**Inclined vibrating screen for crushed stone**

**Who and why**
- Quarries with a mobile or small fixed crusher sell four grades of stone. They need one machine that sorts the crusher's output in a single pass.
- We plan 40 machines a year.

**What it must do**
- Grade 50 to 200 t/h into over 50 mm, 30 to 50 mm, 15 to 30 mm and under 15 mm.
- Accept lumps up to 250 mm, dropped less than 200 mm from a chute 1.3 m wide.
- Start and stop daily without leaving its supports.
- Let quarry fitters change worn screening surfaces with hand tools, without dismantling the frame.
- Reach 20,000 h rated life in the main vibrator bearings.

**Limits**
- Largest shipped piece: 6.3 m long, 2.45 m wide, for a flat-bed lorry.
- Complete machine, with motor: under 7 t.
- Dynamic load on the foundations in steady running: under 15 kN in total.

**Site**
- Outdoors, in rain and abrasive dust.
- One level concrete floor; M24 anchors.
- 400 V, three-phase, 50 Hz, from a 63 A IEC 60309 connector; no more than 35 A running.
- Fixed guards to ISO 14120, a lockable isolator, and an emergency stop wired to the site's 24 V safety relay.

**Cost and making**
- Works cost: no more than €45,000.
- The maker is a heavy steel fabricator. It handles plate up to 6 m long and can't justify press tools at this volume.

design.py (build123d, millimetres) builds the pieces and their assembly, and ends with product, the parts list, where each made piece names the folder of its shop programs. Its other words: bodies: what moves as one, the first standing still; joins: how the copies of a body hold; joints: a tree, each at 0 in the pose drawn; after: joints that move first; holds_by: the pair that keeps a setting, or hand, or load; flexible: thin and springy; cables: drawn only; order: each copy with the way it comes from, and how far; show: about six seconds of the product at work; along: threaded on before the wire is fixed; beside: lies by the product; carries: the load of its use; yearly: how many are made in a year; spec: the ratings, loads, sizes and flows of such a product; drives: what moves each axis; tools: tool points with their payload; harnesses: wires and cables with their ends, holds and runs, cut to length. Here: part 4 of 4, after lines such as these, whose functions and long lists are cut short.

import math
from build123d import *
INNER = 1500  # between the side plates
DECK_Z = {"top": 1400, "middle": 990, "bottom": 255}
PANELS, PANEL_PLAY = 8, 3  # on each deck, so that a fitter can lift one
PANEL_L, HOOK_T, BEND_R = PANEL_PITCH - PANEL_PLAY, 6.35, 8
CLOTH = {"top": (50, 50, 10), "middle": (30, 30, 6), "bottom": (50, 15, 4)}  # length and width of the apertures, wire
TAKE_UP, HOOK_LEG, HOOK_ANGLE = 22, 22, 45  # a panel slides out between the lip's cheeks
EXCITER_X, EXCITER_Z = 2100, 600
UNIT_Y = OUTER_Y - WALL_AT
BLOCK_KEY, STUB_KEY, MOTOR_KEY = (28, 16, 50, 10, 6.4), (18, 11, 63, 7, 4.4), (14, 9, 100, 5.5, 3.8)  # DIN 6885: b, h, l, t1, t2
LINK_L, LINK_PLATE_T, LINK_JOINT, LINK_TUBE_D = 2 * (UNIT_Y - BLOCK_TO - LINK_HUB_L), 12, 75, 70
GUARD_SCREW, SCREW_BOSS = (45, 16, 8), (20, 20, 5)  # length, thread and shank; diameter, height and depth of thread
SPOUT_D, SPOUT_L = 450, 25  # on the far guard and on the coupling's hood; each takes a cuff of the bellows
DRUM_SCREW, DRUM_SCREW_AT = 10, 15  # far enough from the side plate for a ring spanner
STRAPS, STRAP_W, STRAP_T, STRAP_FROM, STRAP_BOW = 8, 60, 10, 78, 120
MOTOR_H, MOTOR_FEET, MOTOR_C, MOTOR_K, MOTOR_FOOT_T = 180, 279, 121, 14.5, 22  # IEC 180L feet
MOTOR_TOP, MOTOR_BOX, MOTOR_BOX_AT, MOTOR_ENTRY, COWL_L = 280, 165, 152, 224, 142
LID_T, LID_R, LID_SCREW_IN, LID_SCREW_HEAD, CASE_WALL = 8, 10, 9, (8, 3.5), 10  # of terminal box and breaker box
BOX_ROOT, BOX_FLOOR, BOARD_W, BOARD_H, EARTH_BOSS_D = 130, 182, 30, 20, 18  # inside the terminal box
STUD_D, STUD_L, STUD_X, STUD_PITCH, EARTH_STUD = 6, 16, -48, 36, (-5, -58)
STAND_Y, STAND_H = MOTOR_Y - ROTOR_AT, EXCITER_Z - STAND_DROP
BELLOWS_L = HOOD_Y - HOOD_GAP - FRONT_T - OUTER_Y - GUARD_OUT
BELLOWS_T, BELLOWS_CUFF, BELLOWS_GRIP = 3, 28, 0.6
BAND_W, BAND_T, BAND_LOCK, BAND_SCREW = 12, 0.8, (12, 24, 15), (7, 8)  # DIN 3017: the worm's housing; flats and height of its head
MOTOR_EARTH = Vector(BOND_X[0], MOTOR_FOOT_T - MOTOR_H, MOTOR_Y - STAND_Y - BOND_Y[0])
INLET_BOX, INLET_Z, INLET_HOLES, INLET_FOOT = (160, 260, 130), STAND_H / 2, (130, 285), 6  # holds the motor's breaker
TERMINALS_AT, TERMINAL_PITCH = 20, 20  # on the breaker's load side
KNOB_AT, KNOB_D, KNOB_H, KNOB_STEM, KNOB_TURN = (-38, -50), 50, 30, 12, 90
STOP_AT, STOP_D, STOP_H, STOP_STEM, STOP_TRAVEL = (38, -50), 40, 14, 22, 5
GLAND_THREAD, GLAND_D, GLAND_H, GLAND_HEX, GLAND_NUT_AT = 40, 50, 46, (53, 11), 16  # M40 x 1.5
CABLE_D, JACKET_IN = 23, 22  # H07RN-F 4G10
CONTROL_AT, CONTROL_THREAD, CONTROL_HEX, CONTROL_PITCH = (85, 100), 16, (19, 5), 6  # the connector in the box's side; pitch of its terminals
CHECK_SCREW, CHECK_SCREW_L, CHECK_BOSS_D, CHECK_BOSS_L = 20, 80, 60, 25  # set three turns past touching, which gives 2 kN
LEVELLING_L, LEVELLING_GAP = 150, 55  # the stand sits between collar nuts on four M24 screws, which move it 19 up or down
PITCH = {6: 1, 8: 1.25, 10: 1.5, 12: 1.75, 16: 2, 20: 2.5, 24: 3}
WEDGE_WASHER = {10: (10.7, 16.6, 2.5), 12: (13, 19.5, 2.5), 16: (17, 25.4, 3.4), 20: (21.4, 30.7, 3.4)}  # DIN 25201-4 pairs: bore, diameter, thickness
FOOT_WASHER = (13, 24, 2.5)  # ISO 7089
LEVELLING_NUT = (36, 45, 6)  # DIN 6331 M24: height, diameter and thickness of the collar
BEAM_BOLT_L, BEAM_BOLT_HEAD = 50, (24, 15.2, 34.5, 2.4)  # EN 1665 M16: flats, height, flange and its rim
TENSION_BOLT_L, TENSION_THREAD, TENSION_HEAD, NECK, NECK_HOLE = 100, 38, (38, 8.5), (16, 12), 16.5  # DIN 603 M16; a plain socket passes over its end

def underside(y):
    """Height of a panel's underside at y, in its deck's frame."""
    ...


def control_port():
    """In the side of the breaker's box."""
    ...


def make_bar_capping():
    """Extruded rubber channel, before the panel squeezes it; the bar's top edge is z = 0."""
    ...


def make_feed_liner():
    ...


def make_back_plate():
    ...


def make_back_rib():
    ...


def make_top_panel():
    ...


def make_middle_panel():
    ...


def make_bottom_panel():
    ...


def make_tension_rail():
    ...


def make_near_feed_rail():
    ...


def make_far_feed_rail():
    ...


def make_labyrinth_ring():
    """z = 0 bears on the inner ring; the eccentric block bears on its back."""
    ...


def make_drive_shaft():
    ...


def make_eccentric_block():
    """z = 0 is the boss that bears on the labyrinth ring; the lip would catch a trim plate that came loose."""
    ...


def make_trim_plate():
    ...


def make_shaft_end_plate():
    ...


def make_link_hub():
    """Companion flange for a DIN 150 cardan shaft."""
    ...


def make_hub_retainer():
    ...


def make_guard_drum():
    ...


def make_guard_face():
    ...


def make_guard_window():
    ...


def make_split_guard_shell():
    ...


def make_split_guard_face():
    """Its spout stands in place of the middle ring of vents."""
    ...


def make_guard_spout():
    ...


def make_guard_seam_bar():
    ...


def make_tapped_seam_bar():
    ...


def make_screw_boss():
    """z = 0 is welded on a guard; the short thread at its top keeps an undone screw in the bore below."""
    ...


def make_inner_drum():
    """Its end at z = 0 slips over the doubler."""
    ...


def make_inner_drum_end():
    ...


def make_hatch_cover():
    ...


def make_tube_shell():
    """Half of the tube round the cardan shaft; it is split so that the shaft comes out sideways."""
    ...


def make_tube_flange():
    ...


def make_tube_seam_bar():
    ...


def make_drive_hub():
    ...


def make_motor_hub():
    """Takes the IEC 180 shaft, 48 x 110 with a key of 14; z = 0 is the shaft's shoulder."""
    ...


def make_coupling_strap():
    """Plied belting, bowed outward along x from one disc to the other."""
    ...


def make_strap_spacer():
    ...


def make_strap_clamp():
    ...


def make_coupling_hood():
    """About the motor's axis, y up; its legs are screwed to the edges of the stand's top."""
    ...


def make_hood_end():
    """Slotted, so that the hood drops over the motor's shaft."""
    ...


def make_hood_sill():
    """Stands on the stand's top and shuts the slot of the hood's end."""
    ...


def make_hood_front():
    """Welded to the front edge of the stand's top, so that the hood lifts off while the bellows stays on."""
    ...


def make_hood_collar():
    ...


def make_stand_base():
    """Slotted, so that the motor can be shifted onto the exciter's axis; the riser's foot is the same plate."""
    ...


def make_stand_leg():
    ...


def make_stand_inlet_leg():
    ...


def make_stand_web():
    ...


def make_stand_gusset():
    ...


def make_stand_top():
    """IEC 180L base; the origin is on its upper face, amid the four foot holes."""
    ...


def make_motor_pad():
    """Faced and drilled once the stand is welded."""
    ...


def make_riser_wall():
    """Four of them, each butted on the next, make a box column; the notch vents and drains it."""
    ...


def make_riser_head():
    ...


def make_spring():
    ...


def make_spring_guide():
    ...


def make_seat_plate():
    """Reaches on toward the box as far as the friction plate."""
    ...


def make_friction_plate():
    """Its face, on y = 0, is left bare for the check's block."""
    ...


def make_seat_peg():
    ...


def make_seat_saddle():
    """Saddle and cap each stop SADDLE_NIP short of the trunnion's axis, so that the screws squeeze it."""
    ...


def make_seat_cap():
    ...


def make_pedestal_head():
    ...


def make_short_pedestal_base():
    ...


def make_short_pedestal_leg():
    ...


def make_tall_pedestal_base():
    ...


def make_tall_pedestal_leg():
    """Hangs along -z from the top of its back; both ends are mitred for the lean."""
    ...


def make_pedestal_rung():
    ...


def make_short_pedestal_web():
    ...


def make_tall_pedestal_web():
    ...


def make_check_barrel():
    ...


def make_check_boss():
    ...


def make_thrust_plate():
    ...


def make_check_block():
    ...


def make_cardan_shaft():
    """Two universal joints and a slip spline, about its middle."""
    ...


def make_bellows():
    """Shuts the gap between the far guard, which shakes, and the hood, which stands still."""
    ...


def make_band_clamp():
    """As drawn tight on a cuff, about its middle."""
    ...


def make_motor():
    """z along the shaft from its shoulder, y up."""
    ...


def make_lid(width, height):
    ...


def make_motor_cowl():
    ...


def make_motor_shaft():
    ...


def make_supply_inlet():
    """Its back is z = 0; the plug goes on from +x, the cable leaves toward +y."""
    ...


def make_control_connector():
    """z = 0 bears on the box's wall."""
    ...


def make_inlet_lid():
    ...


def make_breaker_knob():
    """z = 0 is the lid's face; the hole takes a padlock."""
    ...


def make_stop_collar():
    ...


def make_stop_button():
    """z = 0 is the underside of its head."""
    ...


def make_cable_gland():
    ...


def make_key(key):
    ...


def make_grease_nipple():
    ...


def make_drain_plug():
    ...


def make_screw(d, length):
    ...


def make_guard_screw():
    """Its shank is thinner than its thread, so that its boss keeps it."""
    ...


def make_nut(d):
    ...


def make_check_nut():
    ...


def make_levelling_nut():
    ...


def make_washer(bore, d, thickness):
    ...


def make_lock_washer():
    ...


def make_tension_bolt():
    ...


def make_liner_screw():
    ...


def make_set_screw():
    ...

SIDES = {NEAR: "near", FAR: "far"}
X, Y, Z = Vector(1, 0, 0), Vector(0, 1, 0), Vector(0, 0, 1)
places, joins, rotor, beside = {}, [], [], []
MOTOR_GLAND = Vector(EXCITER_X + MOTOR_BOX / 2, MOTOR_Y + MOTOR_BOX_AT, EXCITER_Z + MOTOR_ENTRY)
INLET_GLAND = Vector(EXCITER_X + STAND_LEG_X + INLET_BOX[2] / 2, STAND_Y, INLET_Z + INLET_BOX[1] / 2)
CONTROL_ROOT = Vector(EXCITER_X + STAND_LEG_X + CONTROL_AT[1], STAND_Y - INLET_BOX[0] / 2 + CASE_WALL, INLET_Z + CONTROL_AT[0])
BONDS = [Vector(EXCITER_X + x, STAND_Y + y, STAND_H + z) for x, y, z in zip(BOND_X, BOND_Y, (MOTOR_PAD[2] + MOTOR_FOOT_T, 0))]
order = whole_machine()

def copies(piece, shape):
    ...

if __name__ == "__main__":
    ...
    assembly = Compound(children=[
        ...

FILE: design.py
        *copies("Labyrinth ring", make_labyrinth_ring()),  # Labyrinth ring
        *copies("Block key", make_key(BLOCK_KEY)),  # Block key
        *copies("Hub key", make_key(STUB_KEY)),  # Hub key
        *copies("Screw M12x40", make_screw(12, 40)),  # Screw M12x40
        *copies("Wedge washer M10", make_washer(*WEDGE_WASHER[10])),  # Wedge washer M10
        *copies("Wedge washer M12", make_washer(*WEDGE_WASHER[12])),  # Wedge washer M12
        *copies("Wedge washer M16", make_washer(*WEDGE_WASHER[16])),  # Wedge washer M16
        *copies("Wedge washer M20", make_washer(*WEDGE_WASHER[20])),  # Wedge washer M20
        *copies("Housing bolt", make_screw(20, 90)),  # Housing bolt
        *copies("Inner drum", make_inner_drum()),  # Inner drum
        *copies("Inner drum end", make_inner_drum_end()),  # Inner drum end
        *copies("Hatch cover", make_hatch_cover()),  # Hatch cover
        *copies("Screw M10x20", make_screw(10, 20)),  # Screw M10x20
        *copies("Screw M10x25", make_screw(DRUM_SCREW, 25)),  # Screw M10x25
        *copies("Trim plate", make_trim_plate()),  # Trim plate
        *copies("Screw M16x50", make_screw(16, 50)),  # Screw M16x50
        *copies("Eccentric block", make_eccentric_block()),  # Eccentric block
        *copies("Link hub", make_link_hub()),  # Link hub
        *copies("Hub retainer", make_hub_retainer()),  # Hub retainer
        *copies("Screw M12x25", make_screw(12, 25)),  # Screw M12x25
        *copies("Shaft end plate", make_shaft_end_plate()),  # Shaft end plate
        *copies("Grease nipple", make_grease_nipple()),  # Grease nipple
        *copies("Drain plug", make_drain_plug()),  # Drain plug
        *copies("Guard drum", make_guard_drum()),  # Guard drum
        *copies("Guard face", make_guard_face()),  # Guard face
        *copies("Guard window", make_guard_window()),  # Guard window
        *copies("Guard screw", make_guard_screw()),  # Guard screw
        *copies("Split guard shell", make_split_guard_shell()),  # Split guard shell
        *copies("Split guard face", make_split_guard_face()),  # Split guard face
        *copies("Guard spout", make_guard_spout()),  # Guard spout
        *copies("Guard seam bar", make_guard_seam_bar()),  # Guard seam bar
        *copies("Tapped seam bar", make_tapped_seam_bar()),  # Tapped seam bar
        *copies("Drive shaft", make_drive_shaft()),  # Drive shaft
        *copies("Cardan shaft", make_cardan_shaft()),  # Cardan shaft
        *copies("Screw M12x30", make_screw(12, 30)),  # Screw M12x30
        *copies("Tube shell", make_tube_shell()),  # Tube shell
        *copies("Tube seam bar", make_tube_seam_bar()),  # Tube seam bar
        *copies("Tube flange", make_tube_flange()),  # Tube flange
        *copies("Lock nut M12", make_nut(12)),  # Lock nut M12
        *copies("Back plate", make_back_plate()),  # Back plate
        *copies("Back rib", make_back_rib()),  # Back rib
        *copies("Feed liner", make_feed_liner()),  # Feed liner
        *copies("Liner screw", make_liner_screw()),  # Liner screw
        *copies("Bar capping", make_bar_capping()),  # Bar capping
        *copies("Bottom panel", make_bottom_panel()),  # Bottom panel
        *copies("Near feed rail", make_near_feed_rail()),  # Near feed rail
        *copies("Tension rail", make_tension_rail()),  # Tension rail
        *copies("Tension bolt", make_tension_bolt()),  # Tension bolt
        *copies("Tension nut", make_nut(16)),  # Tension nut
        *copies("Far feed rail", make_far_feed_rail()),  # Far feed rail
        *copies("Middle panel", make_middle_panel()),  # Middle panel
        *copies("Top panel", make_top_panel()),  # Top panel
        *copies("Stand base", make_stand_base()),  # Stand base
        *copies("Stand top", make_stand_top()),  # Stand top
        *copies("Stand web", make_stand_web()),  # Stand web
        *copies("Stand inlet leg", make_stand_inlet_leg()),  # Stand inlet leg
        *copies("Stand leg", make_stand_leg()),  # Stand leg
        *copies("Stand gusset", make_stand_gusset()),  # Stand gusset
        *copies("Motor pad", make_motor_pad()),  # Motor pad
        *copies("Motor", make_motor()),  # Motor
        *copies("Motor cowl", make_motor_cowl()),  # Motor cowl
        *copies("Motor shaft", make_motor_shaft()),  # Motor shaft
        *copies("Set screw", make_set_screw()),  # Set screw
        *copies("Drive hub", make_drive_hub()),  # Drive hub
        *copies("Motor hub", make_motor_hub()),  # Motor hub
        *copies("Foot washer", make_washer(*FOOT_WASHER)),  # Foot washer
        *copies("Screw M12x110", make_screw(12, 110)),  # Screw M12x110
        *copies("Coupling strap", make_coupling_strap()),  # Coupling strap
        *copies("Strap spacer", make_strap_spacer()),  # Strap spacer
        *copies("Strap clamp", make_strap_clamp()),  # Strap clamp
        *copies("Screw M10x30", make_screw(10, 30)),  # Screw M10x30
        *copies("Coupling hood", make_coupling_hood()),  # Coupling hood
        *copies("Hood end", make_hood_end()),  # Hood end
        *copies("Hood sill", make_hood_sill()),  # Hood sill
        *copies("Hood front", make_hood_front()),  # Hood front
        *copies("Hood collar", make_hood_collar()),  # Hood collar
        *copies("Bellows", make_bellows()),  # Bellows
        *copies("Band clamp", make_band_clamp()),  # Band clamp
        *copies("Screw boss", make_screw_boss()),  # Screw boss
        *copies("Supply inlet", make_supply_inlet()),  # Supply inlet
        *copies("Screw M6x16", make_screw(6, 16)),  # Screw M6x16
        *copies("Earth lock washer", make_lock_washer()),  # Earth lock washer
        *copies("Earth screw", make_screw(6, 16)),  # Earth screw
        *copies("Cable gland", make_cable_gland()),  # Cable gland
        *copies("Control connector", make_control_connector()),  # Control connector
        *copies("Terminal box lid", make_lid(MOTOR_BOX, MOTOR_BOX)),  # Terminal box lid
        *copies("Inlet lid", make_inlet_lid()),  # Inlet lid
        *copies("Breaker knob", make_breaker_knob()),  # Breaker knob
        *copies("Stop collar", make_stop_collar()),  # Stop collar
        *copies("Stop button", make_stop_button()),  # Stop button
        *copies("Tall pedestal base", make_tall_pedestal_base()),  # Tall pedestal base
        *copies("Pedestal head", make_pedestal_head()),  # Pedestal head
        *copies("Tall pedestal leg", make_tall_pedestal_leg()),  # Tall pedestal leg
        *copies("Spring guide", make_spring_guide()),  # Spring guide
        *copies("Pedestal rung", make_pedestal_rung()),  # Pedestal rung
        *copies("Short pedestal base", make_short_pedestal_base()),  # Short pedestal base
        *copies("Short pedestal leg", make_short_pedestal_leg()),  # Short pedestal leg
        *copies("Tall pedestal web", make_tall_pedestal_web()),  # Tall pedestal web
        *copies("Short pedestal web", make_short_pedestal_web()),  # Short pedestal web
        *copies("Check barrel", make_check_barrel()),  # Check barrel
        *copies("Check boss", make_check_boss()),  # Check boss
        *copies("Thrust plate", make_thrust_plate()),  # Thrust plate
        *copies("Check block", make_check_block()),  # Check block
        *copies("Check screw", make_screw(CHECK_SCREW, CHECK_SCREW_L)),  # Check screw
        *copies("Check nut", make_check_nut()),  # Check nut
        *copies("Riser wall", make_riser_wall()),  # Riser wall
        *copies("Riser head", make_riser_head()),  # Riser head
        *copies("Levelling screw", make_screw(24, LEVELLING_L)),  # Levelling screw
        *copies("Levelling nut", make_levelling_nut()),  # Levelling nut

        *copies("Seat plate", make_seat_plate()),  # Seat plate
        *copies("Friction plate", make_friction_plate()),  # Friction plate
        *copies("Seat peg", make_seat_peg()),  # Seat peg
        *copies("Seat saddle", make_seat_saddle()),  # Seat saddle
        *copies("Seat cap", make_seat_cap()),  # Seat cap
        *copies("Screw M16x60", make_screw(16, 60)),  # Screw M16x60
        *copies("Spring", make_spring()),  # Spring
    ])

# ---------------------------------------------------------------- product
CREAM, RED, OXIDE, DARK = "#dedecb paint", "#8f1f2b paint", "#5c2230 paint", "#23262b paint"
S235, S355 = "mild steel S235", "structural steel S355"


def made(names, material, finish, **more):
    return {name: {"folder": name.lower().replace(" ", "_"), "material": material, "finish": finish, **more} for name in names.split(", ")}


def thread(male, d, start, end, pitch=None):
    start, end = ([0, 0, at] if isinstance(at, (int, float)) else list(at) for at in (start, end))
    return [{"male": male, "d": d, "pitch": pitch or PITCH[d], "from": start, "to": end}]


def lock_nut(d, finish, grams):
    return {"bought": f"all-metal flange lock nut M{d}, DIN 6927, class 10", "material": "steel", "finish": finish, "grams": grams, "threads": thread(False, d, 0, d)}


def wedge_washer(d, grams):
    return {"bought": f"wedge-lock washer pair M{d}, DIN 25201-4", "material": "steel", "finish": "zinc steel", "grams": grams}


def wire_cloth(deck, grams):
    length, width, wire = CLOTH[deck]
    return {"bought": f"crimp-woven screen cloth with hook strips, ISO 14315, {INNER - 2 * TAKE_UP} x {PANEL_L:.0f}, aperture {length} x {width}, wire {wire} of 65Mn",
            "material": "spring steel", "finish": OXIDE, "grams": grams}


BEARING = "cylindrical roller bearing NJ424 C4, 120 x 310 x 72, 680 kN"
INLET = "surface appliance inlet IEC 60309, 63 A, 3P+E, 400 V, IP65, boxed with a circuit breaker (thermal overload 25 to 40 A, auxiliary contact) and an emergency stop with two contacts"
CORES = (("L1", "U1", "brown", 31), ("L2", "V1", "black", 31), ("L3", "W1", "grey", 31), ("PE", "earth", "green-yellow", 0))  # net, stud, colour, amps
STUDS = ((STUD_X, STUD_PITCH), (STUD_X, 0), (STUD_X, -STUD_PITCH), EARTH_STUD)
CONTROL_CORES = (("STOP A IN", "brown"), ("STOP A OUT", "white"), ("STOP B IN", "blue"), ("STOP B OUT", "black"))
MOTOR = "IEC foot motor 180L B3, 15 kW, 6 poles, 970 rpm, 400 V, 31 A, IP55"

product = {
    "name": "Three-deck inclined vibrating screen 1500 x 4800",
    "yearly": 40,
    "pieces": {
        **made("Near side plate", S235, CREAM),  # both side plates are cream outside and red inside
        **made("Far side plate", S235, RED, inside=CREAM),
        **made("Rib, Trunnion cap, Trunnion pad, Pad bar, Lug pad, Feed box cheek, Feed tray, Back plate, Back rib, Guard drum, Guard face", S235, CREAM),
        **made("Trunnion", S355, CREAM),
        **made("Lifting lug, Cross beam, End beam", S355, RED),
        **made("Ledge, Doubler, Trunnion doubler, Beam flange, Inner camber bar, Outer camber bar, Crown bar, Lip, Lip gusset, Feed flange, Apron, Back bar", S235, RED),
        **made("Near cheek", S235, CREAM),
        **made("Far cheek", S235, RED),
        **made("Feed liner", "wear steel 450 HB", RED),
        **made("Bar capping", "rubber EPDM", "black rubber"),
        **made("First brace, Second brace, Third brace, Deck brace, Panel stop", S235, RED),
        **made("Tension rail, Near feed rail, Far feed rail, Inner drum end, Hatch cover, Tube flange, Tube seam bar", S235, RED),
        **made("Inner drum, Tube shell", S235, "black rubber"),
        **made("Split guard shell, Split guard face, Guard spout, Guard seam bar, Tapped seam bar, Screw boss", S235, CREAM),
        **made("Bearing housing, Drive hub, Motor hub", "ductile iron", DARK),
        **made("Drive shaft, Driven shaft", "alloy steel 42CrMo4", "ground steel"),
        **made("Bearing cover, Trim plate", S235, DARK),
        **made("Eccentric block", "cast iron", DARK),
        **made("Labyrinth ring, Link hub", "steel C45", "blackened steel"),
        **made("Shaft end plate, Hub retainer", "steel C45", "zinc steel"),
        **made("Strap clamp", S235, "zinc steel"),
        **made("Strap spacer", S355, "zinc steel"),
        **made("Guard window", "PC", "clear"),
        **made("Coupling hood, Hood end, Hood sill, Hood front, Hood collar", S235, CREAM),
        **made("Stand base, Stand leg, Stand inlet leg, Stand web, Stand gusset, Stand top, Motor pad, Riser wall, Riser head", S235, CREAM),
        **made("Spring", "spring steel", "black paint"),  # 60Si2Mn, coiled hot, tempered and shot-peened
        **made("Spring guide, Seat plate, Seat peg, Seat saddle, Seat cap, Pedestal head, Pedestal rung", S235, CREAM),
        **made("Short pedestal base, Short pedestal leg, Short pedestal web, Tall pedestal base, Tall pedestal leg, Tall pedestal web", S235, CREAM),
        **made("Friction plate, Check barrel, Check boss, Thrust plate", S235, CREAM),
        **made("Check block", "rubber NR", "black rubber"),
        "Top panel": wire_cloth("top", 21750),
        "Middle panel": wire_cloth("middle", 15000),
        "Bottom panel": wire_cloth("bottom", 10750),
        "Coupling strap": {"bought": f"screen coupling strap {STRAP_W} x {STRAP_T}, punched, of four-ply rubber belting EP 500/4", "material": "rubber NR", "finish": "black rubber", "grams": 140},
        "Bellows": {"bought": f"wrap-around rubber bellows for vibrating machines, cuffs {SPOUT_D}, {BELLOWS_L:.0f} long, wall {BELLOWS_T}, offset up to 50, with loops that keep its bands", "material": "rubber NR", "finish": "black rubber", "grams": 1100},
        "Band clamp": {"bought": f"worm-drive hose clip DIN 3017, 440 to 460 x {BAND_W}", "material": "stainless steel 304", "finish": "stainless steel", "grams": 145, "flexible": True},
        "Bearing outer ring": {"bought": BEARING, "material": "bearing steel 100Cr6", "finish": "ground steel", "grams": 12600},
        "Bearing inner ring": {"bought": BEARING, "material": "bearing steel 100Cr6", "finish": "ground steel", "grams": 18000},  # its rollers and cage go round at 0.4 of its speed
        "Cardan shaft": {"bought": f"maintenance-free cardan shaft, joints sealed and greased for life, plastic-coated slip spline, flanges DIN 150, {LINK_L:.0f} long, 1250 N m", "material": "steel", "finish": "black paint", "grams": 19000},  # its two joints bend and its spline slides
        "Motor": {"bought": MOTOR, "material": "cast iron", "finish": "#3c5a78 paint", "grams": 124300,
                  "threads": thread(False, GLAND_THREAD, (MOTOR_BOX / 2, MOTOR_ENTRY, -MOTOR_BOX_AT), (MOTOR_BOX / 2 - CASE_WALL, MOTOR_ENTRY, -MOTOR_BOX_AT), 1.5)
                  + thread(False, 6, MOTOR_EARTH, MOTOR_EARTH - Y * MOTOR_FOOT_T)},
        "Motor cowl": {"bought": MOTOR, "material": "mild steel", "finish": "#3c5a78 paint", "grams": 5550},
        "Motor shaft": {"bought": MOTOR, "material": "steel C45", "finish": "steel", "grams": 53650},
        "Terminal box lid": {"bought": MOTOR, "material": "cast iron", "finish": "#3c5a78 paint", "grams": 1500},
        "Inlet lid": {"bought": INLET, "material": "PA6", "finish": "light grey plastic", "grams": 300},
        "Breaker knob": {"bought": INLET, "material": "PA6", "finish": "black plastic", "grams": 25},
        "Stop collar": {"bought": INLET, "material": "PA6", "finish": "yellow plastic", "grams": 10},
        "Stop button": {"bought": INLET, "material": "PA6", "finish": "red plastic", "grams": 20},
        "Supply inlet": {"bought": INLET, "material": "PA6", "finish": "light grey plastic", "grams": 2900,
                         "threads": thread(False, GLAND_THREAD, (0, INLET_BOX[1] / 2, INLET_BOX[2] / 2), (0, INLET_BOX[1] / 2 - CASE_WALL, INLET_BOX[2] / 2), 1.5)
                         + thread(False, CONTROL_THREAD, control_port().position, control_port().position + X * CASE_WALL, 1.5)},
        "Control connector": {"bought": "circular connector M12 A, 4 pins, panel, front mount M16 x 1.5, with leads, 250 V, 4 A, IP67", "material": "brass", "finish": "nickel", "grams": 22,
                              "threads": thread(True, CONTROL_THREAD, 0, -CASE_WALL, 1.5)},
        "Cable gland": {"bought": "nylon cable gland M40 x 1.5, IP68", "material": "PA6", "finish": "light grey plastic", "grams": 70, "threads": thread(True, GLAND_THREAD, 0, -CASE_WALL, 1.5)},
        "Block key": {"bought": "parallel key DIN6885 A 28 x 16 x 50, steel C45", "material": "steel C45", "finish": "bright steel", "grams": 155},
        "Hub key": {"bought": "parallel key DIN6885 A 18 x 11 x 63, steel C45", "material": "steel C45", "finish": "bright steel", "grams": 92},
        "Grease nipple": {"bought": "grease nipple M10x1, DIN 71412 A, straight", "material": "zinc steel", "finish": "zinc steel", "grams": 6.1, "threads": thread(True, 10, -5.5, 0, 1)},
        "Drain plug": {"bought": "screw plug DIN908 M10x1, steel, hexagon socket 5", "material": S235, "finish": "zinc steel", "grams": 7.3, "threads": thread(True, 10, 0, -8, 1)},
        "Frame bolt": {"bought": f"hex flange bolt M16 x {BEAM_BOLT_L}, EN 1665, class 10.9", "material": "steel", "finish": CREAM, "grams": 138, "threads": thread(True, 16, -12, -BEAM_BOLT_L)},
        "Tension bolt": {"bought": f"carriage bolt M16 x {TENSION_BOLT_L}, DIN 603, class 8.8, black zinc flake", "material": "steel", "finish": "blackened steel", "grams": 169,
                         "threads": thread(True, 16, TENSION_THREAD - TENSION_BOLT_L, -TENSION_BOLT_L)},
        "Tension nut": lock_nut(16, "blackened steel", 52),
        "Lock nut M12": lock_nut(12, "zinc steel", 22),
        "Lock nut M16": lock_nut(16, RED, 52),
        "Wedge washer M10": wedge_washer(10, 2.3),
        "Wedge washer M12": wedge_washer(12, 3),
        "Wedge washer M16": wedge_washer(16, 7),
        "Wedge washer M20": wedge_washer(20, 9.5),
        "Housing bolt": {"bought": "ISO4017 M20x90"},  # of class 10.9, tightened to 540 N m
        "Foot washer": {"bought": "ISO7089 M12"},
        "Check screw": {"bought": f"ISO4017 M{CHECK_SCREW}x{CHECK_SCREW_L}"},
        "Check nut": {"bought": f"ISO4032 M{CHECK_SCREW}"},
        "Levelling screw": {"bought": f"ISO4017 M24x{LEVELLING_L}"},
        "Levelling nut": {"bought": "collar nut M24, DIN 6331, class 10", "material": "steel", "finish": "zinc steel", "grams": 230, "threads": thread(False, 24, 0, LEVELLING_NUT[0])},
        "Guard screw": {"bought": f"captive hexagon screw M10 x {GUARD_SCREW[0]}, thread {GUARD_SCREW[1]} long, shank {GUARD_SCREW[2]}, class 8.8", "material": "steel", "finish": CREAM, "grams": 31,
                        "threads": thread(True, 10, GUARD_SCREW[1] - GUARD_SCREW[0], -GUARD_SCREW[0])},
        "Liner screw": {"bought": "ISO10642 M12x40"},
        "Earth lock washer": {"bought": "serrated lock washer DIN 6798 A 6.4", "material": "spring steel", "finish": "zinc steel", "grams": 0.3},
        "Earth screw": {"bought": "ISO4017 M6x16"},
        "Set screw": {"bought": "ISO4026 M10x16"},
        **{name: {"bought": name.replace("Screw", "ISO4017")} for name in places if name.startswith("Screw M")},
    },
    "bodies": {"frame": [], "rotor": rotor, "knob": ["Breaker knob-1"], "button": ["Stop button-1"]},
    "joins": joins,
    "beside": beside,
    # On its springs the box is a body of its own, with no guided axis: the weights swing it in a circle of 8 across, and straps, bellows and check blocks flex
    "joints": [{"name": "exciter", "type": "hinge", "on": "frame", "moves": "rotor", "at": [EXCITER_X, 0, EXCITER_Z], "axis": [0, 1, 0]},
               {"name": "breaker", "type": "hinge", "on": "frame", "moves": "knob", "at": list(places["Breaker knob"][0].position), "axis": [-1, 0, 0], "range": [0, KNOB_TURN],
                "holds_by": ["Breaker knob-1", "Inlet lid-1"]},
               {"name": "emergency stop", "type": "slide", "on": "frame", "moves": "button", "at": list(places["Stop button"][0].position), "axis": [-1, 0, 0], "range": [0, STOP_TRAVEL],
                "holds_by": ["Stop button-1", "Stop collar-1"]}],
    "drives": [{"joint": "exciter", "by": ["Motor-1", "Motor shaft-1"], "rated": 148, "peak": 310, "speed": 970 * 6, "brake": False}],
    "tools": [{"on": "Top panel-4", "at": [EXCITER_X - 200, 0, DECK_Z["top"] + underside(0) + 2 * CLOTH["top"][2]], "payload_kg": 760}],  # the bed of stone at 200 t/h
    "carries": [{"on": [f"Top panel-{n + 1}" for n in range(PANELS)], "newtons": 7500}],
    # Supply: 400 V, 3 phases and earth, 50 Hz, 31 A, to the inlet on the motor's stand, from the contactor in the site's cabinet, which starts screen and feeder in turn.
    # Breaker, in the inlet's box: set to 31 A, it guards the motor against overload and short circuit and is the lockable isolator; it stays shut from start to start.
    # Motor: by one 4 x 10 mm2 rubber cable from the breaker; its foot is bonded to the stand. There are no other loads and no sensors.
    # Control: 24 V DC, 0.1 A, from the cabinet's safety relay, to the control connector. Pins 1 and 2 loop through the emergency stop and the breaker's
    # auxiliary contact, pins 3 and 4 through the stop's second contact. An open loop drops the contactors of screen and feeder until the relay is reset.
    "harnesses": [{
        "name": "Motor cable",
        "after": "Cable gland-2",
        "ends": {"inlet": {"on": "Supply inlet-1", "by": "ferrule", "at": [INLET_GLAND.X, STAND_Y - TERMINAL_PITCH / 2, INLET_Z + TERMINALS_AT], "out": [0, 0, 1], "row": [0, 1, 0], "pitch": TERMINAL_PITCH},
                 "inlet earth": {"on": "Supply inlet-1", "by": "ferrule", "at": [INLET_GLAND.X, STAND_Y + 1.5 * TERMINAL_PITCH, INLET_Z + TERMINALS_AT], "out": [0, 0, 1]},
                 "inlet jacket": {"by": "strip", "at": list(INLET_GLAND - Z * JACKET_IN), "along": [0, 0, 1]},
                 "motor jacket": {"by": "strip", "at": list(MOTOR_GLAND - X * JACKET_IN), "along": [1, 0, 0]},
                 **{stud: {"on": "Motor-1", "by": "ring M6", "at": [EXCITER_X + x, MOTOR_GLAND.Y + y, EXCITER_Z + BOX_FLOOR + BOARD_H], "out": [1, 0, 0], "row": [0, 0, 1]}
                    for (_, stud, *_), (x, y) in zip(CORES, STUDS)}},
        "holds": {"inlet gland": {"by": "Cable gland-2", "at": list(INLET_GLAND + Z * GLAND_H / 2), "along": [0, 0, 1]},
                  "motor gland": {"by": "Cable gland-1", "at": list(MOTOR_GLAND + X * GLAND_H / 2), "along": [1, 0, 0]}},
        "runs": [{"via": ["inlet", 86, "inlet jacket"], "cover": "sleeve"},  # parts the live cores from the control leads
                 ["inlet jacket", 46, "inlet gland", 600, "motor gland", 46, "motor jacket"],
                 ["inlet earth", 104, "inlet jacket"],  # the earth core is the longest at both ends, so that it lets go last
                 *[["motor jacket", length, stud] for (_, stud, *_), length in zip(CORES, (115, 105, 115, 140))]],
        "wires": [[net, *ends, f"10 mm2 {colour}", amps] for n, (net, stud, colour, amps) in enumerate(CORES, 1)
                  for ends in (("inlet earth.1" if net == "PE" else f"inlet.{n}", f"inlet jacket.{n}"), (f"motor jacket.{n}", f"{stud}.1"))],
        "cables": [{"kind": "4x10 rubber cable H07RN-F", "d": CABLE_D, "from": "inlet jacket", "to": "motor jacket",
                    "cores": [[net, str(n), str(n), colour, amps] for n, (net, _, colour, amps) in enumerate(CORES, 1)]}],
    }, {
        "name": "Earth bond",
        "after": "Earth screw-1",
        "ends": {name: {"on": f"Earth screw-{n}", "by": "ring M6", "at": list(at), "out": out, "row": [0, 0, 1]}
                 for n, name, at, out in zip((1, 2), ("motor foot", "stand"), BONDS, ([0, -1, 0], [0, 1, 0]))},
        "runs": [["motor foot", 145, "stand"]],
        "wires": [["PE", "motor foot.1", "stand.1", "10 mm2 green-yellow"]],
    }, {
        "name": "Control leads",
        "after": "Control connector-1",
        "ends": {"connector": {"on": "Control connector-1", "by": "lead", "at": list(CONTROL_ROOT), "out": [0, 1, 0], "row": [1, 0, 0], "pitch": 2},
                 "contacts": {"on": "Supply inlet-1", "by": "ferrule", "at": [CONTROL_ROOT.X, STAND_Y - TERMINAL_PITCH, INLET_Z + TERMINALS_AT], "out": [0, 0, 1], "row": [0, 1, 0], "pitch": CONTROL_PITCH}},
        "runs": [["connector", 90, "contacts"]],
        "wires": [[net, f"connector.{n}", f"contacts.{n}", f"0.34 mm2 {colour} 600 V", 0.1] for n, (net, colour) in enumerate(CONTROL_CORES, 1)],
    }],
    "order": order,
    "show": [{"move": {"breaker": KNOB_TURN}, "seconds": 0.5}, {"move": {"exciter": 360}, "seconds": 1.5}, {"move": {"exciter": 2160}, "seconds": 3, "steady": True},
             {"move": {"emergency stop": STOP_TRAVEL, "breaker": 0, "exciter": 2520}, "seconds": 1}],
    "spec": {
        "grams": 6255000,
        "size": [5650, None, None],
        "volts": 400,
        "watts": 15000,
        "loads": [{"joint": "exciter", "newton_metres": 310},
                  *[{"on": f"Bearing housing-{n}", "newtons": 106000, "way": [0, 0, -1], "at": [EXCITER_X, side * UNIT_Y, EXCITER_Z]} for n, side in enumerate(SIDES, 1)]],  # 19.9 kg m at 985 rpm, with the decks empty
        "mates": [["Motor hub-1", "keyed hub 48"], ["Drive hub-1", "keyed hub 60"], ["Link hub-1", "keyed hub 60"], ["Drive shaft-1", "keyed shaft 60"],
                  ["Stand top-1", "IEC 180L base"], ["Bearing housing-1", "housing seat NJ424"], ["Driven shaft-1", "shaft seat NJ424"], ["Link hub-2", "PCD 130"]],
    },
}
